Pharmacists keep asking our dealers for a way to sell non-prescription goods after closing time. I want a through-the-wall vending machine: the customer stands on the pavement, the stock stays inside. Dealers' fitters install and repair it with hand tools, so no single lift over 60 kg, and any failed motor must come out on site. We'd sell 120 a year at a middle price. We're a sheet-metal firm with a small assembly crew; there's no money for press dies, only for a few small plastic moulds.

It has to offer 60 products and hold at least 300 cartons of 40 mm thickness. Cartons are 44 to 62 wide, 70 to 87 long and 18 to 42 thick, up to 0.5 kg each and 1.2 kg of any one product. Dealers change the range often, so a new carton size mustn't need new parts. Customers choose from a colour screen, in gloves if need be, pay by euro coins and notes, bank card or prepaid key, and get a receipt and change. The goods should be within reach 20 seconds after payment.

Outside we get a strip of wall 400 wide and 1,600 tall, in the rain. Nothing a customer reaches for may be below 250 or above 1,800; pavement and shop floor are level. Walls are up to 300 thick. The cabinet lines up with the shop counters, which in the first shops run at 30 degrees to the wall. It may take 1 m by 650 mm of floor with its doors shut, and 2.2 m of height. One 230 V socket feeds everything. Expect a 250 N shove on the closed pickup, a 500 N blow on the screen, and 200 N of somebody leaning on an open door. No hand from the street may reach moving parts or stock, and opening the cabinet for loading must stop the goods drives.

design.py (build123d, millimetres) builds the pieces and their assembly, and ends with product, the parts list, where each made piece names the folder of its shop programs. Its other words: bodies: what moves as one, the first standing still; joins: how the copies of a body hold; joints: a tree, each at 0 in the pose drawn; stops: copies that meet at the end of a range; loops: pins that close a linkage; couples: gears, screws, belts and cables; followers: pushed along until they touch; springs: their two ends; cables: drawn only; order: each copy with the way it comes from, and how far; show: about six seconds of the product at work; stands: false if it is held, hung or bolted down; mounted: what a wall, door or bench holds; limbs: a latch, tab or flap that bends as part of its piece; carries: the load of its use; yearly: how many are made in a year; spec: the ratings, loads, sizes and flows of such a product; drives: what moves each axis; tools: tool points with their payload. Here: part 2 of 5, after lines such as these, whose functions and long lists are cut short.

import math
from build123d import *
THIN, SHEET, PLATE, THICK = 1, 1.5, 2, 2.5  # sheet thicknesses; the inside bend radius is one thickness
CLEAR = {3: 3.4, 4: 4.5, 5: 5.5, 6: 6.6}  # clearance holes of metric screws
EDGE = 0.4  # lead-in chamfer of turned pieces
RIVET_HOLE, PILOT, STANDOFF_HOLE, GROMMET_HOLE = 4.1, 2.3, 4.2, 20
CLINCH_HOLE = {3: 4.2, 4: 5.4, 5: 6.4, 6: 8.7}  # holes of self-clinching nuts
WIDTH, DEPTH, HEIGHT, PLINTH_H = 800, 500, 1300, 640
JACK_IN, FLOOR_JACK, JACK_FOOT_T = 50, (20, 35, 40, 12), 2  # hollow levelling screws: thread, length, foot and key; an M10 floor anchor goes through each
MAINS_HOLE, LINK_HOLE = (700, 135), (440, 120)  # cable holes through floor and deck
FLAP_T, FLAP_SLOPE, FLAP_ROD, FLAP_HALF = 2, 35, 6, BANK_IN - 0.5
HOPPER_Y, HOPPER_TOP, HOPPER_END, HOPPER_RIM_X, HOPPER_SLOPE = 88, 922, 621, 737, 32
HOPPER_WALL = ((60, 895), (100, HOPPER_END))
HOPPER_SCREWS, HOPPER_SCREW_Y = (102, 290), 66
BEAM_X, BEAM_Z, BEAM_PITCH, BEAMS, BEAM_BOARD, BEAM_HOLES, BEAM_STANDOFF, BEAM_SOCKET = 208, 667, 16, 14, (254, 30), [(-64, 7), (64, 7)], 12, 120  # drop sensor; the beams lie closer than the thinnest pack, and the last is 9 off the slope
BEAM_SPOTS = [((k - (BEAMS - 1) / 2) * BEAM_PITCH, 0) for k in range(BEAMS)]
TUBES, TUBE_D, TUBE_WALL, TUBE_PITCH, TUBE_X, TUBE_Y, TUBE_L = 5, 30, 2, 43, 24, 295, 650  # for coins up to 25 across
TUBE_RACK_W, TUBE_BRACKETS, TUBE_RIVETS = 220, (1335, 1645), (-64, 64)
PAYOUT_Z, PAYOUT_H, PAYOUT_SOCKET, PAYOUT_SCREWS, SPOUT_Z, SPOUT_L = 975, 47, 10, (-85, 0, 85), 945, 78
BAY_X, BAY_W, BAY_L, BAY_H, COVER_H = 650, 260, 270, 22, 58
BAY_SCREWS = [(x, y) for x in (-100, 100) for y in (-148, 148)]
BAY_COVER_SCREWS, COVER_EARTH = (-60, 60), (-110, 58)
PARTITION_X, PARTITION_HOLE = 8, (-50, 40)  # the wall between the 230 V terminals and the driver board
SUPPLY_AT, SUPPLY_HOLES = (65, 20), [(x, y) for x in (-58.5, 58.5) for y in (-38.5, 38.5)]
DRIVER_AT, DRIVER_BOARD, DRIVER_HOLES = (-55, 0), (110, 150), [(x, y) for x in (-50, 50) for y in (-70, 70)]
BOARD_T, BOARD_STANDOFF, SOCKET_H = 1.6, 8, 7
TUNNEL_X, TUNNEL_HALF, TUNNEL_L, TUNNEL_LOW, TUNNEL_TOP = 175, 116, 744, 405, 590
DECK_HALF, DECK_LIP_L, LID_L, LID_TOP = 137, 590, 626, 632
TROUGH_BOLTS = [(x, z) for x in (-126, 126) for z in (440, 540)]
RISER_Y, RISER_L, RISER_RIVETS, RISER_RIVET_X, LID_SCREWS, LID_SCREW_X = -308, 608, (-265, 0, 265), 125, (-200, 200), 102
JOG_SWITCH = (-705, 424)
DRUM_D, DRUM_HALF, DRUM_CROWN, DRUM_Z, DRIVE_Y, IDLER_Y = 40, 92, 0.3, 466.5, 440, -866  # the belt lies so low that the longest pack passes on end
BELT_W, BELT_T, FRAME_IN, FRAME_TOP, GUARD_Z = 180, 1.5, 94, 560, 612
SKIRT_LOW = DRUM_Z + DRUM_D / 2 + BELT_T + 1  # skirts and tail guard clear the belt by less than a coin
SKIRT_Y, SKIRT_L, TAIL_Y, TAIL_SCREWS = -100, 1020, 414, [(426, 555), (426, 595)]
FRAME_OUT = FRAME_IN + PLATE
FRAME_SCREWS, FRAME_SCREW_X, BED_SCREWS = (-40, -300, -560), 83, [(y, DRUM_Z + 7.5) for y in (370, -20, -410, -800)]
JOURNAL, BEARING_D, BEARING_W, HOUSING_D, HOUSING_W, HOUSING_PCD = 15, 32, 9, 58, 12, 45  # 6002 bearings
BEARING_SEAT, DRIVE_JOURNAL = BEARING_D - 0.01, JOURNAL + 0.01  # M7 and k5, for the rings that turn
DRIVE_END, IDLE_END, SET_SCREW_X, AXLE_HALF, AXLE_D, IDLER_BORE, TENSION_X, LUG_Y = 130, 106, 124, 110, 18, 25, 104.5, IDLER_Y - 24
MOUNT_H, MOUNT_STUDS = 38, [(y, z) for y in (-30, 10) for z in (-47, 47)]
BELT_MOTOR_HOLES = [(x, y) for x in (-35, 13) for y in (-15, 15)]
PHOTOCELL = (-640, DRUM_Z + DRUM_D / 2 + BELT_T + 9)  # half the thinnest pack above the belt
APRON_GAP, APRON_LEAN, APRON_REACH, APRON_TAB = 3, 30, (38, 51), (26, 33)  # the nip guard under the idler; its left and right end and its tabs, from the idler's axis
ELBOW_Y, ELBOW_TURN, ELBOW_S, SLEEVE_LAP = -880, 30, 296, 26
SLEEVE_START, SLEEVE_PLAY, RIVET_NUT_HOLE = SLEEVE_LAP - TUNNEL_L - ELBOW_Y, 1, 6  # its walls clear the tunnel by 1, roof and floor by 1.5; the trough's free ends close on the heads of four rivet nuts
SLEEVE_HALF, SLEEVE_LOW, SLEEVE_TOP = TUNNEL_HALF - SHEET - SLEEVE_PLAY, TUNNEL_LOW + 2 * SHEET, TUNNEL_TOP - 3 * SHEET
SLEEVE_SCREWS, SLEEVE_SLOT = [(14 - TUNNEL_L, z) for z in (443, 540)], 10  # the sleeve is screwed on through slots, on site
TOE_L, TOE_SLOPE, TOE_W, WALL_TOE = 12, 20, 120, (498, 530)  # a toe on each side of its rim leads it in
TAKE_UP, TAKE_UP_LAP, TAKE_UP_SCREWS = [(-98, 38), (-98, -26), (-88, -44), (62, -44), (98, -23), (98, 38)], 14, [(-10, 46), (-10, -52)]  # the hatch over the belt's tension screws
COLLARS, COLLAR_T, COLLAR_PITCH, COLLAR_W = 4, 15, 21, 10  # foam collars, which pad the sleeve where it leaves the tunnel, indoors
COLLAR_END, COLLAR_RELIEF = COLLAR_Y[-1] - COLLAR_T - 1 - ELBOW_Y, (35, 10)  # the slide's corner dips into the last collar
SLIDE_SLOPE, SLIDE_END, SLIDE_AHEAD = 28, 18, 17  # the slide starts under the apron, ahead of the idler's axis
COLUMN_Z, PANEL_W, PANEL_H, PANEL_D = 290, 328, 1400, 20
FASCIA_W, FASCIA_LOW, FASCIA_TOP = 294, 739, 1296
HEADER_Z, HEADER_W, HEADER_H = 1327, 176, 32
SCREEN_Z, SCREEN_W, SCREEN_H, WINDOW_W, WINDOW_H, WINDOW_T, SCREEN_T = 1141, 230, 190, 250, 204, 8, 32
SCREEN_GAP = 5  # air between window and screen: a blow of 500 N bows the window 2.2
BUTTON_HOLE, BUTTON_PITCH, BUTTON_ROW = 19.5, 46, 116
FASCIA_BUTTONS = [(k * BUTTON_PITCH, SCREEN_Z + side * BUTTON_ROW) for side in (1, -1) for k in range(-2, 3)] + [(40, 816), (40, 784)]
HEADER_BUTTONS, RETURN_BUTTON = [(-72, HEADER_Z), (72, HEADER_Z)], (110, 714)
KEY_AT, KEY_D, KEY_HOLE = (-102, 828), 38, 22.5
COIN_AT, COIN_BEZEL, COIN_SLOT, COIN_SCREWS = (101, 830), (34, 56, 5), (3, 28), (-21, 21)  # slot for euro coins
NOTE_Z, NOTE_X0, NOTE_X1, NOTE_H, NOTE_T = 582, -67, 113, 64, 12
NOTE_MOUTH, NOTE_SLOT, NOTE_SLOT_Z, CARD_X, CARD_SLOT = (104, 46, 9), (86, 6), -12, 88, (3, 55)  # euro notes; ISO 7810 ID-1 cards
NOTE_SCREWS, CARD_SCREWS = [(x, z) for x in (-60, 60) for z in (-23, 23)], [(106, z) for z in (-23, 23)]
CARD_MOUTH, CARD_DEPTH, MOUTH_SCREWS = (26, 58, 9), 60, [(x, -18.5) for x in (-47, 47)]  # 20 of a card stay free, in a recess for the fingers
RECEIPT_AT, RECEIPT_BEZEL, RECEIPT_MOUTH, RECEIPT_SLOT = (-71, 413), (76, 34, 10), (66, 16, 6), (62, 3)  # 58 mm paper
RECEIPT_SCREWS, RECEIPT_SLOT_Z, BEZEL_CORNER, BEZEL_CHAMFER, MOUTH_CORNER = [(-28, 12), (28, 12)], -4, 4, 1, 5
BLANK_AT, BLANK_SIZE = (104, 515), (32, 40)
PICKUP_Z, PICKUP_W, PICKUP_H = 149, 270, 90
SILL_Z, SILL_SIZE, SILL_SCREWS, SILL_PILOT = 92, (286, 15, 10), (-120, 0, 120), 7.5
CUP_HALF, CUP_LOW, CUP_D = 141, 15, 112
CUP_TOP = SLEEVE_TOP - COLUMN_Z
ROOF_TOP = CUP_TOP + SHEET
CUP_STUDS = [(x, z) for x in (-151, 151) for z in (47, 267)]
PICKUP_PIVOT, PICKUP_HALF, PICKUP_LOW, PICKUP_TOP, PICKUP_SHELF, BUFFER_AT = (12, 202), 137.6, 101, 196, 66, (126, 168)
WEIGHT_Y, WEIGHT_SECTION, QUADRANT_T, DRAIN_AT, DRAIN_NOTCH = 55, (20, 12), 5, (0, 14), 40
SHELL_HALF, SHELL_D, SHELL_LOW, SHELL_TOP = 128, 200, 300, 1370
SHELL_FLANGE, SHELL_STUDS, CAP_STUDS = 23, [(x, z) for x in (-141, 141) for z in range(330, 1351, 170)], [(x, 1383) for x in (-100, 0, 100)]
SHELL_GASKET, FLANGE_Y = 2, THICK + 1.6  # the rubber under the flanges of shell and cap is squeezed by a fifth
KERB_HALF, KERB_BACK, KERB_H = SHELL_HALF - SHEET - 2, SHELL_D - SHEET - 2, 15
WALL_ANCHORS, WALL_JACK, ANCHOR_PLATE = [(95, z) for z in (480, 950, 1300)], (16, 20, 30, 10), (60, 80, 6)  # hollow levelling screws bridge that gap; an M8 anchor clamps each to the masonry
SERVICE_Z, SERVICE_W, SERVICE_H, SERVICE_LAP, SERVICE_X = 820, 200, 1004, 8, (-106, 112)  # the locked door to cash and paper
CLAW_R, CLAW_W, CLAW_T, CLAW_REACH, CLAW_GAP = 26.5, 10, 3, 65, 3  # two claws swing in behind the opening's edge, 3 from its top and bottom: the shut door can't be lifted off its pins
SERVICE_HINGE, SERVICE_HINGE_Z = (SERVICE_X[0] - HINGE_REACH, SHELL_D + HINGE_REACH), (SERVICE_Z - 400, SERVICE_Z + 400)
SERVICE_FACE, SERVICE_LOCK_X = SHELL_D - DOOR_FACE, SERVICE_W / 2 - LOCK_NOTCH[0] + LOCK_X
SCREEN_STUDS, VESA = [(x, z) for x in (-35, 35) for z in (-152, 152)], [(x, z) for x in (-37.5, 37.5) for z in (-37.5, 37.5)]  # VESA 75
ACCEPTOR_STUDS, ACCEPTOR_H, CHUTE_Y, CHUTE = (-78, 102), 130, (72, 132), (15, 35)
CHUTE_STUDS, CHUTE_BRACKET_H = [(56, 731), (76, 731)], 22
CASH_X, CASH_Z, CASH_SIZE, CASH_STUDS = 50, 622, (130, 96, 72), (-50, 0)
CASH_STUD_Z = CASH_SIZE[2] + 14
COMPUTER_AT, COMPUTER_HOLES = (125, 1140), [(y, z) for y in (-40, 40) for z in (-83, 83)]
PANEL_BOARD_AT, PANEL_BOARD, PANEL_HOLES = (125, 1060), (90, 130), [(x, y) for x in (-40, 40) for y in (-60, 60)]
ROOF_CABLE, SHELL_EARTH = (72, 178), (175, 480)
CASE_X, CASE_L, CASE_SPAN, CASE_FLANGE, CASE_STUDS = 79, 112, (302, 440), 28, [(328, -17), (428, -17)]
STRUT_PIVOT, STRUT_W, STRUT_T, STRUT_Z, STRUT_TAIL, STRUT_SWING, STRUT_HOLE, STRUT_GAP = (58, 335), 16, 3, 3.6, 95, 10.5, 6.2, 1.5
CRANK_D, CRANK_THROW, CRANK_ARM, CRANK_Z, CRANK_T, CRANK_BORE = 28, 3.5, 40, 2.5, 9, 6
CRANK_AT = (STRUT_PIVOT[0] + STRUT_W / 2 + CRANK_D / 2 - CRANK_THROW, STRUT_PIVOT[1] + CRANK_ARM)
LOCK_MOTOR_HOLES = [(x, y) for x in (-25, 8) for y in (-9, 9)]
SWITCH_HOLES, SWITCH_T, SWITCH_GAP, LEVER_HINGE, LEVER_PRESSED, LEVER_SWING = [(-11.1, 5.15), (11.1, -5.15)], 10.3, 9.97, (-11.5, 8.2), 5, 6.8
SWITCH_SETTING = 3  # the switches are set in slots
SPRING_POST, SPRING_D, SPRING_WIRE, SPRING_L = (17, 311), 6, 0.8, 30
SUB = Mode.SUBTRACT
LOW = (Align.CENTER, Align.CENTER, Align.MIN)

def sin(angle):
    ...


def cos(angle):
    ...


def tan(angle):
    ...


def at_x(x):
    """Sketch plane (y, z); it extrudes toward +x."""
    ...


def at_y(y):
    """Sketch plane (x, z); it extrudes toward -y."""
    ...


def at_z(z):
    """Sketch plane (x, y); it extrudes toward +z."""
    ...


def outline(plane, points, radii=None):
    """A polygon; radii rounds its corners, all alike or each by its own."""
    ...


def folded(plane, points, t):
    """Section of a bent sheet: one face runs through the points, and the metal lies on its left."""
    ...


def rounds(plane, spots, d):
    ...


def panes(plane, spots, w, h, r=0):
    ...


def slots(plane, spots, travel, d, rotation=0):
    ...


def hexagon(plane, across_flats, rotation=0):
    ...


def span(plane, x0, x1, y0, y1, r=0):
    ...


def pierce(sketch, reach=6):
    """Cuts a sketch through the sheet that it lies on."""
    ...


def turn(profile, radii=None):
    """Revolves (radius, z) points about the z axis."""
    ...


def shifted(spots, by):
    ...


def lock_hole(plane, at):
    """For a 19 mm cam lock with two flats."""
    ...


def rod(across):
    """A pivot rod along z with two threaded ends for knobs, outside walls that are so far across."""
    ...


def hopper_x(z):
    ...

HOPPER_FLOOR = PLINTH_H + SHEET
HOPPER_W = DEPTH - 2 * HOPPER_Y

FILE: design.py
def hopper_cheek():
    """The cheek's inner face is y = 0; its foot and top lip point to -y."""
    low, top, x0 = HOPPER_FLOOR + 2 * SHEET, HOPPER_TOP - 2 * SHEET, HOPPER_WALL[1][0] - 10
    left, right = HOPPER_WALL[0][0] - 10, hopper_x(top) + 9
    with BuildPart() as cheek:
        extrude(outline(at_y(0), [(x0, low), (hopper_x(low) + 9, low), (right, top), (left, top)]), SHEET)
        extrude(folded(at_x(x0), [(-32, HOPPER_FLOOR), (0, HOPPER_FLOOR), (0, low + 2)], SHEET), hopper_x(low) + 9 - x0)
        extrude(folded(at_x(left + 2), [(0, top - 2), (0, HOPPER_TOP), (-11, HOPPER_TOP)], SHEET), right - left - 8)
        pierce(rounds(at_z(HOPPER_FLOOR), [(x, HOPPER_SCREW_Y - HOPPER_Y) for x in HOPPER_SCREWS], CLEAR[5]))
        pierce(rounds(at_y(0), shifted(BEAM_SPOTS, (BEAM_X, BEAM_Z)), 6))
        pierce(rounds(at_y(0), shifted(BEAM_HOLES, (BEAM_X, BEAM_Z)), STANDOFF_HOLE))
    return cheek.part


def make_front_cheek():
    return hopper_cheek()


def make_rear_cheek():
    with BuildPart() as cheek:
        add(mirror(hopper_cheek(), Plane.XZ, mode=Mode.PRIVATE))
    return cheek.part


def hopper_sheet(length):
    with BuildPart() as sheet:
        extrude(span(at_z(0), 0, length, -HOPPER_W / 2, HOPPER_W / 2), -SHEET)
    return sheet.part


def make_hopper_slope():
    return hopper_sheet(round((HOPPER_TOP - 4 - HOPPER_END) / sin(HOPPER_SLOPE)))


def make_hopper_wall():
    return hopper_sheet(round(math.dist(*HOPPER_WALL)))


TUBE_SPOTS = [(TUBE_X - SHEET, (k - TUBES // 2) * TUBE_PITCH) for k in range(TUBES)]


def make_change_tube():
    with BuildPart() as tube:
        Cylinder(TUBE_D / 2, TUBE_L, align=LOW)
        Hole(TUBE_D / 2 - TUBE_WALL)
    return tube.part


def make_tube_bracket():
    with BuildPart() as bracket:
        extrude(folded(at_y(TUBE_RACK_W / 2), [(0, 28), (0, 0), (45, 0), (45, 12)], SHEET), TUBE_RACK_W)
        pierce(rounds(at_z(0), TUBE_SPOTS, TUBE_D + 0.4), 2)
        pierce(rounds(at_x(0), [(y, 18) for y in TUBE_RIVETS], RIVET_HOLE))
    return bracket.part


def make_change_spout():
    half, fall = TUBE_RACK_W / 2 - 8, 27
    slope = Plane(origin=(0, 0, 0), x_dir=(0, 1, 0), z_dir=(cos(fall), 0, -sin(fall)))
    with BuildPart() as spout:
        extrude(folded(at_y(half), [(0, 26), (0, 0), (SPOUT_L * cos(fall), -SPOUT_L * sin(fall))], SHEET), 2 * half)
        extrude(folded(slope.offset(12), [(-half - 2 * SHEET, 22), (-half - 2 * SHEET, 0), (half + 2 * SHEET, 0), (half + 2 * SHEET, 22)], SHEET), SPOUT_L - 12)
        pierce(rounds(at_x(0), [(y, 16) for y in TUBE_RIVETS], RIVET_HOLE), 2)
    return spout.part


BAY_SUPPLY_SCREWS = shifted([(y, x) for x, y in SUPPLY_HOLES], SUPPLY_AT)
BAY_STANDOFFS = shifted(DRIVER_HOLES, DRIVER_AT)
BAY_MAINS = (MAINS_HOLE[0] - BAY_X, MAINS_HOLE[1] - DEPTH / 2)


def make_power_tray():
    half = BAY_L / 2
    with BuildPart() as tray:
        extrude(folded(at_x(-BAY_W / 2), [(half + 23, SHEET), (half, SHEET), (half, BAY_H), (-half, BAY_H), (-half, SHEET), (-half - 23, SHEET)], SHEET), BAY_W)
        pierce(rounds(at_z(0), BAY_SCREWS, CLEAR[5]))
        pierce(rounds(at_z(BAY_H), BAY_SUPPLY_SCREWS, CLEAR[3]))
        pierce(rounds(at_z(BAY_H), BAY_STANDOFFS, STANDOFF_HOLE))
        pierce(rounds(at_z(BAY_H), [BAY_MAINS], GROMMET_HOLE))
        for y in (-half, half):
            pierce(rounds(at_y(y), [(x, BAY_H / 2 + 1) for x in BAY_COVER_SCREWS], CLINCH_HOLE[3]), 2)
    return tray.part


def make_power_partition():
    half = BAY_L / 2 - 2 * SHEET
    with BuildPart() as partition:
        extrude(folded(at_y(half), [(-9, 0), (SHEET, 0), (SHEET, COVER_H - SHEET - 0.5)], SHEET), 2 * half)
        pierce(rounds(at_x(0), [PARTITION_HOLE], GROMMET_HOLE))
    return partition.part


def make_power_cover():
    half, end, top = BAY_L / 2 + SHEET, BAY_W / 2 + SHEET, BAY_H + COVER_H
    with BuildPart() as cover:
        extrude(folded(at_x(2 * SHEET - end), [(half, 6), (half, top), (-half, top), (-half, 6)], SHEET), 2 * end - 4 * SHEET)
        extrude(folded(at_y(half - 5), [(end, BAY_H + 1), (end, top), (-end, top), (-end, BAY_H + 1)], SHEET), 2 * half - 10)
        for y in (-half, half):
            pierce(rounds(at_y(y), [(x, BAY_H / 2 + 1) for x in BAY_COVER_SCREWS], CLEAR[3]))
        pierce(panes(at_x(-end), [(0, BAY_H)], 170, 2 * 34, 6))  # the low-voltage cables leave here
        pierce(rounds(at_x(-end), [COVER_EARTH], 4))
        pierce(panes(at_z(top), [(x, y) for x in (-60, 60) for y in range(-90, 91, 20) if x < 0 or y > 0], 90, 4, 1.5))  # vents; none over the 230 V terminals
    return cover.part


def board(size, holes):
    with BuildPart() as bare:
        extrude(panes(at_z(0), [(0, 0)], *size), BOARD_T)
        pierce(rounds(at_z(0), holes, 3.2))
    return bare.part


def make_driver_board():
    return board(DRIVER_BOARD, DRIVER_HOLES)


def make_panel_board():
    return board(PANEL_BOARD, PANEL_HOLES)


def make_emitter_board():
    return board(BEAM_BOARD, BEAM_HOLES)


def make_receiver_board():
    return board(BEAM_BOARD, BEAM_HOLES)


# ---------------------------------------------------------------- tunnel and conveyor

def make_tunnel_trough():
    half, top, flange = TUNNEL_HALF, TUNNEL_TOP - SHEET, DECK_HALF - 2 * SHEET
    start, wall_top = -2 * SHEET, TUNNEL_TOP - 3 * SHEET
    with BuildPart() as trough:
        extrude(folded(at_y(start), [(-half, wall_top), (-half, TUNNEL_LOW), (half, TUNNEL_LOW), (half, wall_top)], SHEET), TUNNEL_L + start)
        extrude(folded(at_y(start), [(half, wall_top - 5), (half, top - SHEET), (flange, top - SHEET)], SHEET), DECK_LIP_L)
        extrude(folded(at_y(start), [(-flange, top - SHEET), (-half, top - SHEET), (-half, wall_top - 5)], SHEET), DECK_LIP_L)
        extrude(folded(at_z(TUNNEL_LOW + 16), [(DECK_HALF, 0), (half - SHEET, 0), (half - SHEET, -10)], SHEET), 140)
        extrude(folded(at_z(TUNNEL_LOW + 16), [(SHEET - half, -10), (SHEET - half, 0), (-DECK_HALF, 0)], SHEET), 140)
        pierce(rounds(at_y(0), TROUGH_BOLTS, CLEAR[5]), 2)
        pierce(rounds(at_z(top), [(side * RISER_RIVET_X, RISER_Y + y) for side in (-1, 1) for y in RISER_RIVETS], RIVET_HOLE), 2)
        pierce(rounds(at_z(TUNNEL_LOW), [(side * FRAME_SCREW_X, y) for side in (-1, 1) for y in FRAME_SCREWS], CLEAR[5]))
        for x in (-half, half):
            pierce(slots(at_x(x), SLEEVE_SCREWS, SLEEVE_SLOT, CLEAR[4]))
        pierce(panes(at_x(half), [JOG_SWITCH], 13.1, 19.4))
    return trough.part


def make_tunnel_deck():
    half, flat = DECK_HALF, DECK_HALF - 2 * SHEET
    nose = [(flat, -DECK_LIP_L), (flat, -DECK_LIP_L - 40), (TUNNEL_HALF + 2, -TUNNEL_L)]
    with BuildPart() as deck:
        extrude(folded(at_y(-1), [(half, -23), (half, 0), (-half, 0), (-half, -23)], SHEET), DECK_LIP_L - 1)
        extrude(outline(at_z(0), nose + [(-x, y) for x, y in nose[::-1]], [0, 60, 3, 3, 60, 0]), -SHEET)
        pierce(panes(at_z(0), [(0, RISER_Y)], 2 * FRAME_IN, RISER_L - 30, 8))
        pierce(rounds(at_z(0), [(side * RISER_RIVET_X, RISER_Y + y) for side in (-1, 1) for y in RISER_RIVETS], RIVET_HOLE))
    return deck.part


def make_lid_riser():
    top = LID_TOP - SHEET - TUNNEL_TOP
    with BuildPart() as riser:
        extrude(folded(at_y(RISER_L / 2), [(LID_SCREW_X - 10, top - PLATE), (TUNNEL_HALF - PLATE, top - PLATE), (TUNNEL_HALF - PLATE, 0), (DECK_HALF - 3, 0)], PLATE), RISER_L)
        pierce(rounds(at_z(0), [(RISER_RIVET_X, y) for y in RISER_RIVETS], RIVET_HOLE))
        pierce(rounds(at_z(top), [(LID_SCREW_X, y) for y in LID_SCREWS], CLINCH_HOLE[4]))
    return riser.part


def make_tunnel_lid():
    half = DECK_HALF - 1
    with BuildPart() as lid:
        extrude(folded(at_y(-2), [(half, -18), (half, 0), (-half, 0), (-half, -18)], SHEET), LID_L - 2 - 2 * SHEET)
        extrude(folded(at_x(14 - half), [(20 - LID_L, 0), (-LID_L, 0), (-LID_L, TUNNEL_TOP + 1 - LID_TOP)], SHEET), 2 * half - 28)
        pierce(rounds(at_z(0), [(side * LID_SCREW_X, RISER_Y + y) for side in (-1, 1) for y in LID_SCREWS], CLEAR[4]))
    return lid.part


HOUSING_STUDS = [(DRIVE_Y + side * HOUSING_PCD / 2, DRUM_Z) for side in (-1, 1)]
PHOTOCELL_STUDS = [(PHOTOCELL[0] + y, PHOTOCELL[1] + 14) for y in (-10, 10)]


def conveyor_side():
    """The right-hand frame plate: wall, foot, bearing hole, idler slot and tension lug."""
    low, rear, nose = TUNNEL_LOW + SHEET, DRIVE_Y + 35, LUG_Y + PLATE
    edge = [(rear, low + 2 * PLATE), (rear, GUARD_Z), (70, GUARD_Z), (18, FRAME_TOP), (IDLER_Y + 10, FRAME_TOP), (nose, DRUM_Z + 30), (nose, DRUM_Z - 33), (-630, DRUM_Z - 33), (-600, low + 2 * PLATE)]
    radial = Plane(origin=(FRAME_IN, IDLER_Y, DRUM_Z), x_dir=(0, -sin(APRON_LEAN), -cos(APRON_LEAN)), z_dir=(1, 0, 0))
    with BuildPart() as side:
        extrude(outline(at_x(FRAME_IN), edge), PLATE)
        extrude(folded(at_y(rear), [(FRAME_SCREW_X - 10, low), (FRAME_OUT, low), (FRAME_OUT, low + 10)], PLATE), rear + 590)
        extrude(folded(at_z(DRUM_Z - 12), [(FRAME_IN, nose + 6), (FRAME_IN, LUG_Y - PLATE), (AXLE_HALF + 1, LUG_Y - PLATE)], PLATE), 24)
        pierce(rounds(at_z(low), [(FRAME_SCREW_X, y) for y in FRAME_SCREWS], CLINCH_HOLE[5]))
        pierce(rounds(at_y(LUG_Y), [(TENSION_X, DRUM_Z)], CLEAR[5]), PLATE)
        pierce(rounds(at_x(FRAME_IN), [(DRIVE_Y, DRUM_Z)], BEARING_D - 6))
        pierce(rounds(at_x(FRAME_IN), HOUSING_STUDS, 4))
        pierce(rounds(at_x(FRAME_IN), BED_SCREWS + TAIL_SCREWS, CLEAR[4]))
        pierce(span(radial, APRON_TAB[0] - 0.1, APRON_TAB[1] + 0.1, -0.1, PLATE + 0.1), PLATE)
        with BuildSketch(at_x(FRAME_IN)):
            with Locations((IDLER_Y + 5, DRUM_Z)):
                SlotCenterToCenter(24, JOURNAL + 0.3)
        extrude(amount=PLATE, mode=SUB)
    return side.part


def make_motor_side():
    with BuildPart() as side:
        add(conveyor_side())
        pierce(rounds(at_x(FRAME_IN), shifted(MOUNT_STUDS, (DRIVE_Y, DRUM_Z)), 4))
    return side.part


def make_sensor_side():
    with BuildPart() as side:
        add(mirror(conveyor_side(), Plane.YZ, mode=Mode.PRIVATE))
        pierce(rounds(at_x(-FRAME_IN), [PHOTOCELL], 10))
        pierce(rounds(at_x(-FRAME_IN), PHOTOCELL_STUDS, 3))
    return side.part


def make_slider_bed():
    top, start = DRUM_Z + DRUM_D / 2, DRIVE_Y - 28
    with BuildPart() as bed:
        extrude(folded(at_y(start), [(FRAME_IN, top - 22), (FRAME_IN, top), (-FRAME_IN, top), (-FRAME_IN, top - 22)], SHEET), start - IDLER_Y - 38)
        for x in (-FRAME_IN, FRAME_IN):
            pierce(rounds(at_x(x), BED_SCREWS, CLINCH_HOLE[4]))
    return bed.part


def make_belt_skirt():
    """It covers the belt's edge, so that no coin gets beside it."""
    with BuildPart() as skirt:
        extrude(folded(at_y(SKIRT_L / 2), [(BELT_W / 2 - 5, SKIRT_LOW), (FRAME_IN, SKIRT_LOW + 8), (FRAME_IN, SKIRT_LOW + 20)], THIN), SKIRT_L)
    return skirt.part


def make_tail_guard():
    with BuildPart() as guard:
        extrude(folded(at_z(SKIRT_LOW), [(-FRAME_IN, TAIL_Y + 22), (-FRAME_IN, TAIL_Y), (FRAME_IN, TAIL_Y), (FRAME_IN, TAIL_Y + 22)], SHEET), GUARD_Z - 2 - SKIRT_LOW)
        for x in (-FRAME_IN, FRAME_IN):
            pierce(rounds(at_x(x), TAIL_SCREWS, CLINCH_HOLE[4]))
    return guard.part


def make_belt_apron():
    """It stands square to the belt where that runs in over the slide, too close to it for a finger; its tabs sit in the frame's sides. y runs out from the idler's axis."""
    half, edge, (left, right) = FRAME_IN - 0.1, DRUM_D / 2 + BELT_T + APRON_GAP, APRON_REACH
    with BuildPart() as apron:
        extrude(outline(at_z(0), [(-half, edge), (half, edge), (half, right), (-half, left)], [0, 0, 3, 3]), PLATE)
        extrude(span(at_z(0), -FRAME_OUT, FRAME_OUT, *APRON_TAB), PLATE)
    return apron.part


def make_motor_mount():
    half = 34
    with BuildPart() as mount:
        extrude(folded(at_y(25), [(THICK, -half - 22), (THICK, -half), (MOUNT_H, -half), (MOUNT_H, half), (THICK, half), (THICK, half + 22)], THICK), 70)
        pierce(rounds(at_x(0), MOUNT_STUDS, CLEAR[4]))
        pierce(rounds(at_x(MOUNT_H), BELT_MOTOR_HOLES, CLEAR[4]))
        pierce(rounds(at_x(MOUNT_H), [(0, 0)], 14))
    return mount.part


DRUM_FACE = [(DRUM_D / 2 - DRUM_CROWN - EDGE, -DRUM_HALF), (DRUM_D / 2 - DRUM_CROWN, EDGE - DRUM_HALF), (DRUM_D / 2, -DRUM_HALF / 2)]
DRUM_FACE += [(r, -z) for r, z in DRUM_FACE[::-1]]
DRUM_SHOULDER, MOTOR_SHAFT, MOTOR_BORE_L = 19, 8, 14


def journal(shoulder, end, d=JOURNAL):
    """A bearing journal, from its shoulder to its chamfered end."""
    way = math.copysign(EDGE, end)
    return [(d / 2, shoulder), (d / 2, end - way), (d / 2 - EDGE, end)]


def make_drive_drum():
    r = DRUM_SHOULDER / 2
    with BuildPart() as drum:
        turn([(0, -IDLE_END), *journal(-FRAME_OUT, -IDLE_END, DRIVE_JOURNAL)[::-1], (r, -FRAME_OUT), (r, -DRUM_HALF), *DRUM_FACE,
              (r, DRUM_HALF), (r, FRAME_OUT), *journal(FRAME_OUT, DRIVE_END, DRIVE_JOURNAL), (0, DRIVE_END)])
        extrude(rounds(at_z(DRIVE_END), [(0, 0)], MOTOR_SHAFT), -MOTOR_BORE_L, mode=SUB)
        extrude(rounds(at_x(0), [(0, SET_SCREW_X)], 3), JOURNAL, mode=SUB)
    return drum.part


def make_idler_drum():
    seat = [(IDLER_BORE / 2, DRUM_HALF - BEARING_W), (BEARING_SEAT / 2, DRUM_HALF - BEARING_W), (BEARING_SEAT / 2, DRUM_HALF - EDGE), (BEARING_SEAT / 2 + EDGE, DRUM_HALF)]
    with BuildPart() as drum:
        turn([*[(r, -z) for r, z in seat], *DRUM_FACE, *seat[::-1]])
    return drum.part


def make_idler_axle():
    shoulder = DRUM_HALF - BEARING_W
    with BuildPart() as axle:
        turn([(0, -AXLE_HALF), *journal(-shoulder, -AXLE_HALF)[::-1], (AXLE_D / 2, -shoulder), (AXLE_D / 2, shoulder), *journal(shoulder, AXLE_HALF), (0, AXLE_HALF)])
        pierce(rounds(at_x(0), [(0, -TENSION_X), (0, TENSION_X)], 5), JOURNAL)
    return axle.part


HOUSING_BORE = 27


def make_bearing_housing():
    r, seat = HOUSING_D / 2, BEARING_D / 2
    with BuildPart() as housing:
        turn([(seat + EDGE, 0), (r - EDGE, 0), (r, EDGE), (r, HOUSING_W - EDGE), (r - EDGE, HOUSING_W), (HOUSING_BORE / 2, HOUSING_W), (HOUSING_BORE / 2, BEARING_W), (seat, BEARING_W), (seat, EDGE)])
        pierce(rounds(at_z(0), [(-HOUSING_PCD / 2, 0), (HOUSING_PCD / 2, 0)], CLEAR[4]), HOUSING_W)
    return housing.part


# ---------------------------------------------------------------- wall sleeve and pickup cup

def street(x, s):
    """A point of the column's plan, measured from the elbow along the tunnel's axes."""
    return (x * cos(ELBOW_TURN) - (s - ELBOW_S) * sin(ELBOW_TURN), x * sin(ELBOW_TURN) + (s - ELBOW_S) * cos(ELBOW_TURN))


def on_slide(x, y):
    """A point of the elbow's plan, in the plane of the slide."""
    return (x * cos(ELBOW_TURN) + y * sin(ELBOW_TURN), (ELBOW_S - CUP_D - x * sin(ELBOW_TURN) + y * cos(ELBOW_TURN)) / cos(SLIDE_SLOPE))


def slide_z(s):
    return COLUMN_Z + SLIDE_END + (s - CUP_D) * tan(SLIDE_SLOPE)


def sleeve_line(x):
    return [(x, SLEEVE_START), (x, x * tan(ELBOW_TURN / 2)), street(x, CUP_D)]


def on_elbow(x, s):
    """The point of the elbow's plan that lies x beside the tunnel's middle and s behind the panel."""
    return (x, (s - ELBOW_S + x * sin(ELBOW_TURN)) / cos(ELBOW_TURN))


FLOOR_S = CUP_D + math.ceil(2 * (SLEEVE_LOW + SHEET + SHEET / cos(SLIDE_SLOPE) - slide_z(CUP_D)) / tan(SLIDE_SLOPE)) / 2  # the floor ends here, against the slide's underside


def toe(face, inward):
    """One face of a toe on the sleeve's rim, as (along, across) points."""
    root = SLEEVE_START + 2
    return [(root - 5, face), (root, face), (root + TOE_L * cos(TOE_SLOPE), face + inward * TOE_L * sin(TOE_SLOPE))]


def sleeve_wall(side, knee, step):
    """Its lower edge follows the slide as far as the knee, and steps up to the floor behind the elbow."""
    across = Plane(origin=(*street(0, 0), 0), x_dir=(-sin(ELBOW_TURN), cos(ELBOW_TURN), 0), z_dir=(cos(ELBOW_TURN), sin(ELBOW_TURN), 0))
    x, low = side * SLEEVE_HALF, COLUMN_Z - 20
    under = [(100, low), (100, slide_z(100) - 7), (knee, slide_z(knee) - 7), (600, slide_z(knee) - 7), (600, low)]
    with BuildPart() as wall:
        extrude(folded(at_z(COLUMN_Z), sleeve_line(x)[::-side], SHEET), SLEEVE_TOP - COLUMN_Z)
        extrude(folded(at_z(WALL_TOE[0]), [point[::-1] for point in toe(x, -side)[::side]], SHEET), WALL_TOE[1] - WALL_TOE[0])
        pierce(outline(across, under), 300)
        pierce(span(at_x(x), COLLAR_END, SLEEVE_START, low, SLEEVE_LOW - COLLAR_RELIEF[1]))
        pierce(span(at_x(x), step, SLEEVE_START, low, SLEEVE_LOW))
        pierce(rounds(at_x(x), shifted(SLEEVE_SCREWS, (-ELBOW_Y, 0)), RIVET_NUT_HOLE))
    return wall.part


def make_inner_wall():
    return sleeve_wall(1, 255, on_elbow(SLEEVE_HALF, FLOOR_S - 4)[1])


def make_outer_wall():
    return sleeve_wall(-1, FLOOR_S, COLLAR_END)


def make_sleeve_floor():
    half = SLEEVE_HALF - SHEET
    corners = [(half, SLEEVE_START), *sleeve_line(-half)[:2], street(-half, FLOOR_S), on_elbow(half, FLOOR_S)]
    with BuildPart() as floor:
        extrude(outline(at_z(0), corners, [0, 0, 10, 0, 0]), SHEET)
        extrude(folded(at_x(-TOE_W / 2), toe(0, 1), SHEET), TOE_W)
    return floor.part

def make_sleeve_roof():
    steps = [(SLEEVE_HALF, SHELL_D), (SHELL_HALF, SHELL_D), (SHELL_HALF, CUP_D), (CUP_HALF, CUP_D), (CUP_HALF, THICK + 0.5)]
    edge = sleeve_line(SLEEVE_HALF)[:2] + [street(x, s) for x, s in steps] + [street(-x, s) for x, s in steps[::-1]] + sleeve_line(-SLEEVE_HALF)[1::-1]
    plan = Plane(origin=(*street(0, 0), 0), x_dir=(cos(ELBOW_TURN), sin(ELBOW_TURN), 0), z_dir=(0, 0, 1))
    with BuildPart() as roof:
        extrude(outline(at_z(0), edge), SHEET)
        extrude(folded(at_x(-TOE_W / 2), toe(0, -1), SHEET), TOE_W)
        pierce(panes(plan, [(CASE_X + STRUT_Z + STRUT_T / 2, STRUT_PIVOT[0] + 4.5)], STRUT_T + 3, STRUT_W + 16, 1))
        pierce(panes(plan, [(COIN_AT[0], CHUTE_Y[1])], CHUTE[0] + 1, CHUTE[1] + 1, 1))
        pierce(rounds(plan, [ROOF_CABLE], GROMMET_HOLE))
        pierce(outline(at_z(0), TAKE_UP, 6))
        pierce(rounds(at_z(0), TAKE_UP_SCREWS, CLINCH_HOLE[4]))
    return roof.part


def make_roof_kerb():
    """An upstand on the sleeve's roof, inside the column's shell; it keeps out what runs down the shell."""
    front = THICK + 0.5
    with BuildPart() as kerb:
        extrude(folded(at_z(0), [(KERB_HALF, front), (KERB_HALF, KERB_BACK), (-KERB_HALF, KERB_BACK), (-KERB_HALF, front)], SHEET), KERB_H)
    return kerb.part


def make_sleeve_hatch():
    """Under it a hexagon key reaches both tension screws."""
    with BuildPart() as hatch:
        with BuildSketch():
            Polygon(*TAKE_UP, align=None)
            offset(amount=TAKE_UP_LAP)
        extrude(amount=SHEET)
        pierce(rounds(at_z(0), TAKE_UP_SCREWS, CLEAR[4]))
    return hatch.part


def make_pickup_slide():
    """On the left it starts under the belt's apron, and on the right at the sleeve's floor."""
    half, start, top = SLEEVE_HALF - SHEET, IDLER_Y - ELBOW_Y - SLIDE_AHEAD, FLOOR_S + 6
    notch = ((start * cos(ELBOW_TURN) + ELBOW_S - top) / sin(ELBOW_TURN), start)
    upper = [sleeve_line(half)[1], on_elbow(half, top), notch, (0.5 - half, start)]
    outer_bend = on_slide(*sleeve_line(-half)[1])[1] - 1.5
    with BuildPart() as slide:
        extrude(outline(at_z(0), [(-half, 0), (half, 0), *[on_slide(*spot) for spot in upper], (-half, outer_bend)]), -SHEET)
    return slide.part


CUP_FRONT = THICK + 2 * SHEET


def cup_wall():
    """The right-hand wall, with two ears for the panel's studs."""
    ear, studs = PANEL_W / 2 - 2 * THICK - 0.5, [(x, z) for x, z in CUP_STUDS if x > 0]
    with BuildPart() as wall:
        extrude(span(at_x(CUP_HALF), CUP_FRONT, CUP_D - SHEET, CUP_LOW, CUP_TOP), -SHEET)
        for _, z in studs:
            extrude(folded(at_z(z - 15), [(CUP_HALF - SHEET, 15), (CUP_HALF - SHEET, THICK), (ear, THICK)], SHEET), 30)
        pierce(rounds(at_y(THICK), studs, CLEAR[4]), 2)
        pierce(rounds(at_x(CUP_HALF), [PICKUP_PIVOT], FLAP_ROD + 0.4))
    return wall.part


def make_right_cup_wall():
    return cup_wall()


def make_left_cup_wall():
    with BuildPart() as wall:
        add(mirror(cup_wall(), Plane.YZ, mode=Mode.PRIVATE))
    return wall.part


def make_cup_floor():
    with BuildPart() as floor:
        extrude(span(at_z(0), SHEET - CUP_HALF, CUP_HALF - SHEET, THICK + 0.5, CUP_D - SHEET), SHEET)
        pierce(rounds(at_z(0), [DRAIN_AT], 8))
    return floor.part


def make_cup_back():
    half = SLEEVE_HALF - SHEET
    with BuildPart() as back:
        extrude(outline(at_y(CUP_D), [(-CUP_HALF, CUP_LOW - 5), (CUP_HALF, CUP_LOW - 5), (CUP_HALF, CUP_TOP), (half, CUP_TOP), (half, SLIDE_END - 1), (-half, SLIDE_END - 1), (-half, CUP_TOP), (-CUP_HALF, CUP_TOP)]), SHEET)
    return back.part


def make_sleeve_collar():
    low, top = SLEEVE_LOW, SLEEVE_TOP + SHEET
    with BuildPart() as collar:
        extrude(span(at_y(0), -SLEEVE_HALF - COLLAR_W, SLEEVE_HALF + COLLAR_W, low - COLLAR_W - 8, top + COLLAR_W, 6), COLLAR_T)
        extrude(span(at_y(0), -SLEEVE_HALF, SLEEVE_HALF, low, top), COLLAR_T, mode=SUB)
        extrude(span(at_y(0), SLEEVE_HALF - COLLAR_RELIEF[0], SLEEVE_HALF, low - COLLAR_RELIEF[1], low), COLLAR_T, mode=SUB)
    return collar.part


# ---------------------------------------------------------------- street column

PANEL_STUDS = CUP_STUDS + SHELL_STUDS + CAP_STUDS + shifted(SCREEN_STUDS, (0, SCREEN_Z)) + [(COIN_AT[0], COIN_AT[1] + z) for z in ACCEPTOR_STUDS]
CASH_BOX_STUDS, LOCK_STUDS = [(CASH_X + x, CASH_Z + CASH_STUD_Z) for x in CASH_STUDS], [(CASE_X + x, z) for z, x in CASE_STUDS]
PANEL_STUDS += CASH_BOX_STUDS + LOCK_STUDS + CHUTE_STUDS


def make_street_panel():
    half, bend = PANEL_W / 2, 2 * THICK
    face = at_y(0)
    with BuildPart() as panel:
        extrude(folded(at_z(bend), [(-half, PANEL_D), (-half, 0), (half, 0), (half, PANEL_D)], THICK), PANEL_H - 2 * bend)
        extrude(folded(at_x(bend + 0.5 - half), [(PANEL_D, PANEL_H), (0, PANEL_H), (0, 0), (PANEL_D, 0)], THICK), PANEL_W - 2 * bend - 1)
        pierce(panes(face, [(0, SCREEN_Z)], SCREEN_W, SCREEN_H, 2))
        pierce(panes(face, [(0, PICKUP_Z)], PICKUP_W, PICKUP_H, 3))
        pierce(rounds(face, FASCIA_BUTTONS + HEADER_BUTTONS + [RETURN_BUTTON], BUTTON_HOLE))
        pierce(rounds(face, [KEY_AT], KEY_HOLE))
        pierce(panes(face, [COIN_AT], COIN_SLOT[0] + 3, COIN_SLOT[1] + 2, 1))
        pierce(panes(face, [(0, NOTE_Z + NOTE_SLOT_Z)], NOTE_SLOT[0] + 2, NOTE_SLOT[1] + 2, 1))
        pierce(panes(face, [(CARD_X, NOTE_Z)], CARD_SLOT[0] + 2, CARD_SLOT[1] + 2, 1))
        pierce(panes(face, [(RECEIPT_AT[0], RECEIPT_AT[1] + RECEIPT_SLOT_Z)], RECEIPT_SLOT[0] + 2, RECEIPT_SLOT[1] + 2, 1))
        pierce(rounds(face, shifted(NOTE_SCREWS + CARD_SCREWS, (0, NOTE_Z)), CLEAR[4]))
        pierce(rounds(face, shifted(RECEIPT_SCREWS, RECEIPT_AT) + shifted([(0, z) for z in COIN_SCREWS], COIN_AT) + [(x, SILL_Z) for x in SILL_SCREWS], CLEAR[3]))
        pierce(rounds(face, PANEL_STUDS, 4))
        pierce(rounds(face, shifted(MOUTH_SCREWS, (0, NOTE_Z)), 3))
        pierce(span(at_z(0), -DRAIN_NOTCH / 2, DRAIN_NOTCH / 2, DRAIN_AT[1] - 6, 2 * PANEL_D, 3), THICK)  # the cup drips clear of the return
    return panel.part


def make_fascia():
    with BuildPart() as fascia:
        extrude(span(at_y(0), -FASCIA_W / 2, FASCIA_W / 2, FASCIA_LOW, FASCIA_TOP, 3), PLATE)
        pierce(panes(at_y(0), [(0, SCREEN_Z)], SCREEN_W, SCREEN_H, 2))
        pierce(rounds(at_y(0), FASCIA_BUTTONS, BUTTON_HOLE))
        pierce(rounds(at_y(0), [KEY_AT], KEY_HOLE))
        pierce(panes(at_y(0), [COIN_AT], COIN_BEZEL[0] + 0.6, COIN_BEZEL[1] + 0.6, 2))
    return fascia.part


def make_header_plate():
    with BuildPart() as header:
        extrude(panes(at_y(0), [(0, 0)], HEADER_W, HEADER_H, 4), PLATE)
        pierce(rounds(at_y(0), shifted(HEADER_BUTTONS, (0, -HEADER_Z)), BUTTON_HOLE))
    return header.part


def make_blanking_plate():
    with BuildPart() as blank:
        extrude(panes(at_y(0), [(0, 0)], *BLANK_SIZE, 4), PLATE)
    return blank.part


def make_screen_window():
    with BuildPart() as window:
        extrude(panes(at_y(0), [(0, 0)], WINDOW_W, WINDOW_H), -WINDOW_T)
    return window.part


def make_screen_spacer():
    """It carries the window on the screen's steel rim."""
    with BuildPart() as spacer:
        extrude(panes(at_y(0), [(0, 0)], WINDOW_W, WINDOW_H, 3), -SCREEN_GAP)
        pierce(panes(at_y(0), [(0, 0)], SCREEN_W, SCREEN_H - 2, 2))
    return spacer.part


SCREEN_BACK = THICK + WINDOW_T + SCREEN_GAP + SCREEN_T


def make_screen_bracket():
    half, back = 139, SCREEN_BACK - THICK + PLATE
    with BuildPart() as bracket:
        extrude(folded(at_x(-68), [(PLATE, -half - 23), (PLATE, -half), (back, -half), (back, half), (PLATE, half), (PLATE, half + 23)], PLATE), 136)
        pierce(rounds(at_y(0), SCREEN_STUDS, CLEAR[4]))
        pierce(rounds(at_y(back), VESA, CLEAR[4]))
        pierce(panes(at_y(back), [(k * BUTTON_PITCH, side * BUTTON_ROW) for k in (-1, 0, 1) for side in (-1, 1)], 22, 22, 6))  # for the buttons' leads
    return bracket.part


def make_coin_bezel():
    """The bezels lie on z = 0 and face +z."""
    w, h, t = COIN_BEZEL
    with BuildPart() as bezel:
        extrude(panes(at_z(0), [(0, 0)], w, h, 2), t)
        pierce(panes(at_z(0), [(0, 0)], COIN_SLOT[0] + 1, COIN_SLOT[1], 1), t)
        pierce(rounds(at_z(0), [(0, z) for z in COIN_SCREWS], 3), t)
    return bezel.part


NOTE_TAP, NOTE_DRILL, RECEIPT_TAP, RECEIPT_DRILL = 7, 8.5, 5.5, 6.5


def make_note_bezel():
    with BuildPart() as bezel:
        extrude(span(at_z(0), NOTE_X0, NOTE_X1, -NOTE_H / 2, NOTE_H / 2, BEZEL_CORNER), NOTE_T)
        chamfer(bezel.faces().sort_by(Axis.Z)[-1].edges(), BEZEL_CHAMFER)
        for x, (w, h, deep) in ((0, NOTE_MOUTH), (CARD_X, CARD_MOUTH)):
            extrude(panes(at_z(NOTE_T), [(x, 0)], w, h, MOUTH_CORNER), -deep, mode=SUB)
        pierce(rounds(at_z(0), MOUTH_SCREWS, CLEAR[3]))
        with BuildSketch():
            with Locations((0, NOTE_SLOT_Z)):
                SlotOverall(*NOTE_SLOT)
            with Locations((CARD_X, 0)):
                SlotOverall(*CARD_SLOT[::-1], rotation=90)
        extrude(amount=NOTE_T, mode=SUB)
        extrude(rounds(at_z(0), NOTE_SCREWS + CARD_SCREWS, 4), NOTE_TAP, mode=SUB)
        extrude(rounds(at_z(0), NOTE_SCREWS + CARD_SCREWS, 3.3), NOTE_DRILL, mode=SUB)
    return bezel.part


def make_receipt_bezel():
    w, h, t = RECEIPT_BEZEL
    with BuildPart() as bezel:
        extrude(panes(at_z(0), [(0, 0)], w, h, BEZEL_CORNER), t)
        chamfer(bezel.faces().sort_by(Axis.Z)[-1].edges(), BEZEL_CHAMFER)
        extrude(panes(at_z(t), [(0, RECEIPT_SLOT_Z)], *RECEIPT_MOUTH[:2], MOUTH_CORNER), -RECEIPT_MOUTH[2], mode=SUB)
        with BuildSketch():
            with Locations((0, RECEIPT_SLOT_Z)):
                SlotOverall(*RECEIPT_SLOT)
        extrude(amount=t, mode=SUB)
        extrude(rounds(at_z(0), RECEIPT_SCREWS, 3), RECEIPT_TAP, mode=SUB)
        extrude(rounds(at_z(0), RECEIPT_SCREWS, 2.5), RECEIPT_DRILL, mode=SUB)
    return bezel.part


def make_pickup_sill():
    w, h, t = SILL_SIZE
    with BuildPart() as sill:
        extrude(panes(at_z(0), [(0, 0)], w, h), t)
        extrude(rounds(at_z(0), [(x, 0) for x in SILL_SCREWS], PILOT), SILL_PILOT, mode=SUB)
        with Locations(*[(x, 0, SILL_PILOT) for x in SILL_SCREWS]):
            Cone(PILOT / 2, 0, 0.3 * PILOT, align=LOW, mode=SUB)  # the drill's point
    return sill.part


def make_pickup_flap():
    """A tray with a cheek at each end; its top flange reaches back under the lock's strut."""
    half, front, low, (y, z) = PICKUP_HALF - 2 * SHEET, THICK + 2 * SHEET, PICKUP_LOW + 4, PICKUP_PIVOT
    cheek = [(front, low), (y + 2, low), (PICKUP_SHELF, PICKUP_TOP - 18), (PICKUP_SHELF, PICKUP_TOP), (y + 20, PICKUP_TOP), (y + 7, z + 7), (y - 3, z + 7), (front, z + 3.5)]
    lip = THICK + 10
    with BuildPart() as flap:
        extrude(folded(at_x(-half), [(PICKUP_SHELF, PICKUP_TOP), (THICK, PICKUP_TOP), (THICK, PICKUP_LOW), (lip, PICKUP_LOW)], SHEET), 2 * half)
        extrude(outline(at_z(PICKUP_LOW), [(-110, lip), (110, lip), (40, lip + 10), (-40, lip + 10)]), SHEET)  # the lip is deepest where a push bends it most
        extrude(folded(at_z(low), [(-PICKUP_HALF, y), (-PICKUP_HALF, THICK), (PICKUP_HALF, THICK), (PICKUP_HALF, y)], SHEET), PICKUP_TOP - 4 - low)
        for x in (-PICKUP_HALF, PICKUP_HALF - SHEET):
            extrude(outline(at_x(x), cheek), SHEET)
            pierce(rounds(at_x(x), [PICKUP_PIVOT], 8), 2)
    return flap.part


WEIGHT_L = 2 * (PICKUP_HALF - SHEET - 0.1)


def make_flap_weight():
    """A bar between the pickup flap's cheeks: it weighs the flap shut, and takes the strut's thrust."""
    with BuildPart() as bar:
        Box(WEIGHT_L, *WEIGHT_SECTION)
    return bar.part


def make_flap_quadrant():
    """It carries the weight's corner round to the flap's face, in the strut's plane. Its rim keeps the strut off the 'locked' switch until the flap is shut."""
    corner = (WEIGHT_Y + WEIGHT_SECTION[0] / 2, PICKUP_TOP - SHEET - WEIGHT_SECTION[1])
    with BuildPart() as quadrant:
        with BuildSketch(at_x(-QUADRANT_T / 2)):
            with Locations(PICKUP_PIVOT):
                Circle(math.dist(PICKUP_PIVOT, corner))
            with Locations((THICK + SHEET, corner[1])):
                Rectangle(CUP_D, CUP_D, align=(Align.MIN, Align.MAX), mode=Mode.INTERSECT)
        extrude(amount=QUADRANT_T)
    return quadrant.part


def make_pickup_rod():
    return rod(2 * CUP_HALF)


def make_column_shell():
    flange, front = SHELL_HALF + SHELL_FLANGE, FLANGE_Y + SHEET
    with BuildPart() as shell:
        extrude(folded(at_z(SHELL_LOW), [(flange, front), (SHELL_HALF, front), (SHELL_HALF, SHELL_D), (-SHELL_HALF, SHELL_D), (-SHELL_HALF, front), (-flange, front)], SHEET), SHELL_TOP - SHELL_LOW)
        pierce(rounds(at_y(THICK), SHELL_STUDS, CLEAR[4]))
        pierce(panes(at_y(SHELL_D), [(0, SERVICE_Z)], SERVICE_W, SERVICE_H, 8))
        pierce(rounds(at_x(-SHELL_HALF), shifted(COMPUTER_HOLES, COMPUTER_AT), 4))
        pierce(rounds(at_x(SHELL_HALF), [SHELL_EARTH], 4))
        for x in (-SHELL_HALF, SHELL_HALF):
            pierce(rounds(at_x(x), WALL_ANCHORS, WALL_JACK[0] + 2))
        pierce(rounds(at_x(SHELL_HALF), shifted(PANEL_HOLES, PANEL_BOARD_AT), STANDOFF_HOLE))
    return shell.part


def make_anchor_plate():
    """It is welded inside the shell, and gives a wall jack its thread."""
    w, h, t = ANCHOR_PLATE
    with BuildPart() as plate:
        extrude(panes(at_z(0), [(0, 0)], w, h, 5), t)
        Hole(WALL_JACK[0] / 2)
    return plate.part


def make_column_cap():
    """Its upstand goes on from the shell's flanges, under the panel's top return."""
    flange = SHELL_HALF + SHELL_FLANGE
    with BuildPart() as cap:
        extrude(folded(at_x(-SHELL_HALF), [(FLANGE_Y, SHELL_FLANGE), (FLANGE_Y, 0), (SHELL_D, 0)], SHEET), 2 * SHELL_HALF)
        extrude(span(at_y(FLANGE_Y), -flange, flange, 2 * SHEET, SHELL_FLANGE), -SHEET)
        pierce(rounds(at_y(FLANGE_Y), shifted(CAP_STUDS, (0, -SHELL_TOP)), CLEAR[4]))
    return cap.part


def make_column_gasket():
    flange, inner = SHELL_HALF + SHELL_FLANGE, SHELL_HALF + SHEET
    with BuildPart() as gasket:
        extrude(span(at_y(THICK), -flange, flange, SHELL_LOW, SHELL_TOP + SHELL_FLANGE, 3), -SHELL_GASKET)
        pierce(span(at_y(THICK), -inner, inner, 0, SHELL_TOP + 2 * SHEET, 3))
        pierce(rounds(at_y(THICK), SHELL_STUDS + CAP_STUDS, CLEAR[4]))
    return gasket.part


def make_service_cover():
    """A hinged tray, as deep as the cabinet's doors, so that it takes their hinges and lock."""
    (x0, x1), top, rim, bend = SERVICE_X, SERVICE_H / 2 + SERVICE_LAP, SHELL_D + 0.5, 2 * SHEET
    with BuildPart() as cover:
        extrude(folded(at_z(bend - top), [(x1, rim), (x1, SERVICE_FACE), (x0, SERVICE_FACE), (x0, rim)], SHEET), 2 * (top - bend))
        extrude(folded(at_x(x0 + bend + 0.5), [(rim, -top), (SERVICE_FACE, -top), (SERVICE_FACE, top), (rim, top)], SHEET), x1 - x0 - 2 * bend - 1)
        pierce(lock_hole(at_y(SERVICE_FACE), (SERVICE_LOCK_X, 0)))
        pierce(panes(at_y(SERVICE_FACE), [(0, side * z) for side in (-1, 1) for z in range(340, 420, 16)], 140, 5, 2))  # vents
    return cover.part


def make_door_claw():
    """An arc about the service door's hinge, on a foot that is welded inside the door."""
    face, outer = SERVICE_FACE - SHEET - SERVICE_HINGE[1], CLAW_R + CLAW_W
    tip = (2 * outer * cos(CLAW_REACH), -2 * outer * sin(CLAW_REACH))
    with BuildPart() as claw:
        with BuildSketch():
            Circle(outer)
            Polygon((CLAW_R, -CLAW_W), (outer - 2, -CLAW_W), (outer + 25, face - 4), (outer + 25, face), (CLAW_R, face), align=None)
            Circle(CLAW_R, mode=SUB)
            Polygon((0, 0), tip, (2 * outer, tip[1]), (2 * outer, face), (0, face), align=None, mode=Mode.INTERSECT)
        extrude(amount=CLAW_T)
    return claw.part


def make_cash_box():
    w, d, h = CASH_SIZE
    with BuildPart() as box:
        extrude(folded(at_x(2 * THIN - w / 2), [(0, CASH_STUD_Z + 10), (0, 0), (d, 0), (d, h)], THIN), w - 4 * THIN)
        extrude(folded(at_y(d - 2 * THIN - 0.5), [(-w / 2, h), (-w / 2, 0), (w / 2, 0), (w / 2, h)], THIN), d - 4 * THIN - 1)
        pierce(span(at_y(0), CASH_STUDS[1] + 20, w, h, 2 * h), 2)  # clears the coin return button
        pierce(rounds(at_y(0), [(x, CASH_STUD_Z) for x in CASH_STUDS], CLEAR[4]))
    return box.part


CHUTE_TOP = COIN_AT[1] - ACCEPTOR_H / 2 - 1  # just under the acceptor's two exits
CASH_CHUTE_L, RETURN_CHUTE_L = CHUTE_TOP - CASH_Z - CASH_SIZE[2] - 2, CHUTE_TOP - SHELL_LOW


def chute(length):
    with BuildPart() as tube:
        extrude(panes(at_z(0), [(0, 0)], *CHUTE), -length)
        extrude(panes(at_z(0), [(0, 0)], CHUTE[0] - 2 * SHEET, CHUTE[1] - 2 * SHEET), -length, mode=SUB)
    return tube.part


def make_cash_chute():
    return chute(CASH_CHUTE_L)


def make_return_chute():
    return chute(RETURN_CHUTE_L)


def make_chute_bracket():
    x, z = COIN_AT[0] - CHUTE[0] / 2, CHUTE_STUDS[0][1]
    with BuildPart() as bracket:
        extrude(folded(at_z(z - CHUTE_BRACKET_H / 2), [(CHUTE_STUDS[0][0] - 10, THICK), (x, THICK), (x, CHUTE_Y[1] + CHUTE[1] / 2)], PLATE), CHUTE_BRACKET_H)
        pierce(rounds(at_y(THICK), CHUTE_STUDS, CLEAR[4]))
    return bracket.part


# ---------------------------------------------------------------- pickup lock

STRUT_FOOT = PICKUP_TOP + STRUT_GAP - STRUT_PIVOT[1]
SWITCH_AT = [Pos(*STRUT_PIVOT) * Pos(STRUT_W / 2 + SWITCH_GAP, 77) * Rot(0, 0, 90),  # reports the flap shut and locked
             Pos(*STRUT_PIVOT) * Rot(0, 0, STRUT_SWING) * Pos(-STRUT_W / 2 - SWITCH_GAP, 62) * Rot(0, 0, -90)]  # reports released
SWITCH_SCREWS = [tuple((at * Pos(*hole)).position)[:2] for at in SWITCH_AT for hole in SWITCH_HOLES]
CRANK_MOTOR_SCREWS = shifted([(-x, y) for x, y in LOCK_MOTOR_HOLES], CRANK_AT)


def make_lock_case():
    """A plate on edge, whose flange lies on the back of the street panel."""
    with BuildPart() as case:
        extrude(folded(at_y(CASE_SPAN[1]), [(CASE_L, 0), (THICK, 0), (THICK, -CASE_FLANGE)], THICK), CASE_SPAN[1] - CASE_SPAN[0])
        pierce(rounds(at_x(THICK), CASE_STUDS, CLEAR[4]))
        pierce(rounds(at_z(0), [CRANK_AT], 11))
        pierce(rounds(at_z(0), CRANK_MOTOR_SCREWS, CLEAR[3]))
        pierce(slots(at_z(0), SWITCH_SCREWS, SWITCH_SETTING, CLEAR[3]))
        pierce(rounds(at_z(0), [SPRING_POST], STANDOFF_HOLE))
        pierce(rounds(at_z(0), [STRUT_PIVOT], CLEAR[4]))
    return case.part


def make_lock_strut():
    with BuildPart() as strut:
        extrude(span(at_z(0), -STRUT_W / 2, STRUT_W / 2, STRUT_FOOT, STRUT_TAIL, 3), STRUT_T)
        pierce(rounds(at_z(0), [(0, 0)], STRUT_HOLE))
        pierce(rounds(at_z(0), [(4 - STRUT_W / 2, SPRING_POST[1] - STRUT_PIVOT[1])], 3))
    return strut.part


BUSH_D, BUSH_BORE, BUSH_PIN, BUSH_TOP = 11, 4.2, STRUT_HOLE - 0.1, STRUT_Z + STRUT_T + 0.2


def make_strut_bush():
    with BuildPart() as bush:
        turn([(BUSH_BORE / 2, 0), (BUSH_D / 2, 0), (BUSH_D / 2, STRUT_Z), (BUSH_PIN / 2, STRUT_Z), (BUSH_PIN / 2, BUSH_TOP), (BUSH_BORE / 2, BUSH_TOP)])
    return bush.part


def make_lock_crank():
    r = CRANK_D / 2
    with BuildPart() as crank:
        turn([(0, 0), (r - EDGE, 0), (r, EDGE), (r, CRANK_T - EDGE), (r - EDGE, CRANK_T), (0, CRANK_T)])
        pierce(rounds(at_z(0), [(-CRANK_THROW, 0)], CRANK_BORE), CRANK_T)
        extrude(rounds(at_x(-CRANK_THROW), [(0, CRANK_T / 2)], 3), CRANK_D, mode=SUB)
    return crank.part


def make_strut_spring():
    with BuildPart() as spring:
        Cylinder(SPRING_D / 2, SPRING_L, align=LOW)
        Hole(SPRING_D / 2 - SPRING_WIRE)
    return spring.part


# ---------------------------------------------------------------- bought parts

def make_button_screw(d, length):
    """ISO 7380."""
    r, h, key = {3: (2.85, 1.65, 2), 4: (3.8, 2.2, 2.5), 5: (4.75, 2.75, 3), 6: (5.25, 3.3, 4)}[d]
    with BuildPart() as screw:
        turn([(0, -length), (0.39 * d, -length), (d / 2, 0.12 * d - length), (d / 2, 0), (r, 0), (r, 0.2 * h), (0.8 * r, 0.65 * h), (0.48 * r, h), (0, h)])
        extrude(hexagon(at_z(h), key), -0.6 * h, mode=SUB)
    return screw.part


def make_set_screw(d, length):
    """ISO 4026."""
    with BuildPart() as screw:
        turn([(0, -length), (0.39 * d, -length), (d / 2, 0.12 * d - length), (d / 2, 0), (0, 0)])
        extrude(hexagon(at_z(0), d / 2), -1.5, mode=SUB)
    return screw.part


def make_tapping_screw():
    with BuildPart() as screw:
        turn([(0, -9.5), (0.3, -9.5), (1.45, -7.2), (1.45, 0), (2.75, 0), (2.75, 1.4), (1.8, 2.4), (0, 2.4)])
        for size in ((2.9, 0.6), (0.6, 2.9)):
            extrude(panes(at_z(2.4), [(0, 0)], *size), -1.4, mode=SUB)
    return screw.part


def ring(inner, outer, low, top):
    with BuildPart() as part:
        turn([(inner / 2, low), (outer / 2, low), (outer / 2, top), (inner / 2, top)])
    return part.part


def make_nut(across_flats, d, height):
    with BuildPart() as nut:
        extrude(hexagon(at_z(0), across_flats), height)
        Hole(d / 2)
    return nut.part


def make_collar_nut(across_flats, d, hexagon_z, collar_d, collar_z):
    """A hexagon nut with a round part: a flange below it, or the crown of a nylon insert above."""
    with BuildPart() as nut:
        extrude(hexagon(at_z(0), across_flats), hexagon_z)
        add(ring(d, collar_d, *collar_z))
        Hole(d / 2)
    return nut.part


def make_thumb_nut(d):
    """DIN 466."""
    with BuildPart() as nut:
        turn([(d / 2, 0), (d, 0), (d, 1.3 * d), (2 * d, 1.3 * d), (2 * d, 2.3 * d), (d / 2, 2.3 * d)])
    return nut.part


def make_hollow_jack(d, length, foot, key):
    """A levelling screw with a foot on z = 0; a key turns it by its bore, through which the anchor then goes."""
    with BuildPart() as screw:
        turn([(0, 0), (foot / 2, 0), (foot / 2, JACK_FOOT_T), (d / 2, JACK_FOOT_T), (d / 2, length - 1), (d / 2 - 1, length), (0, length)])
        extrude(hexagon(at_z(0), key), length, mode=SUB)
    return screw.part


def make_rivet_nut():
    """M4 with a flat head, as set in the sleeve's wall."""
    r = RIVET_NUT_HOLE / 2
    with BuildPart() as nut:
        turn([(2, -9), (r, -9), (r, -SHEET - 1.3), (4, -SHEET - 1.3), (4, -SHEET), (r, -SHEET), (r, 0), (4.5, 0), (4.5, 0.3), (3.9, SLEEVE_PLAY), (2.35, SLEEVE_PLAY), (2.35, -4), (2, -4)])
    return nut.part


def make_roof_seal():
    """A bead between the sleeve's roof and the shell's lower edge, gunned against the kerb; its ends run out under the shell's flanges."""
    ear = FLANGE_Y + 2 * SHEET
    side = [(KERB_HALF, KERB_BACK), (KERB_HALF, THICK), (CUP_HALF, THICK), (CUP_HALF, ear), (SHELL_HALF, ear), (SHELL_HALF, SHELL_D)]
    radii = [2 * SHEET, 0, 0, 0, 0, 2 * SHEET]
    with BuildPart() as bead:
        extrude(outline(at_z(ROOF_TOP), side + [(-x, y) for x, y in side[::-1]], radii + radii[::-1]), SHELL_LOW - ROOF_TOP)
    return bead.part
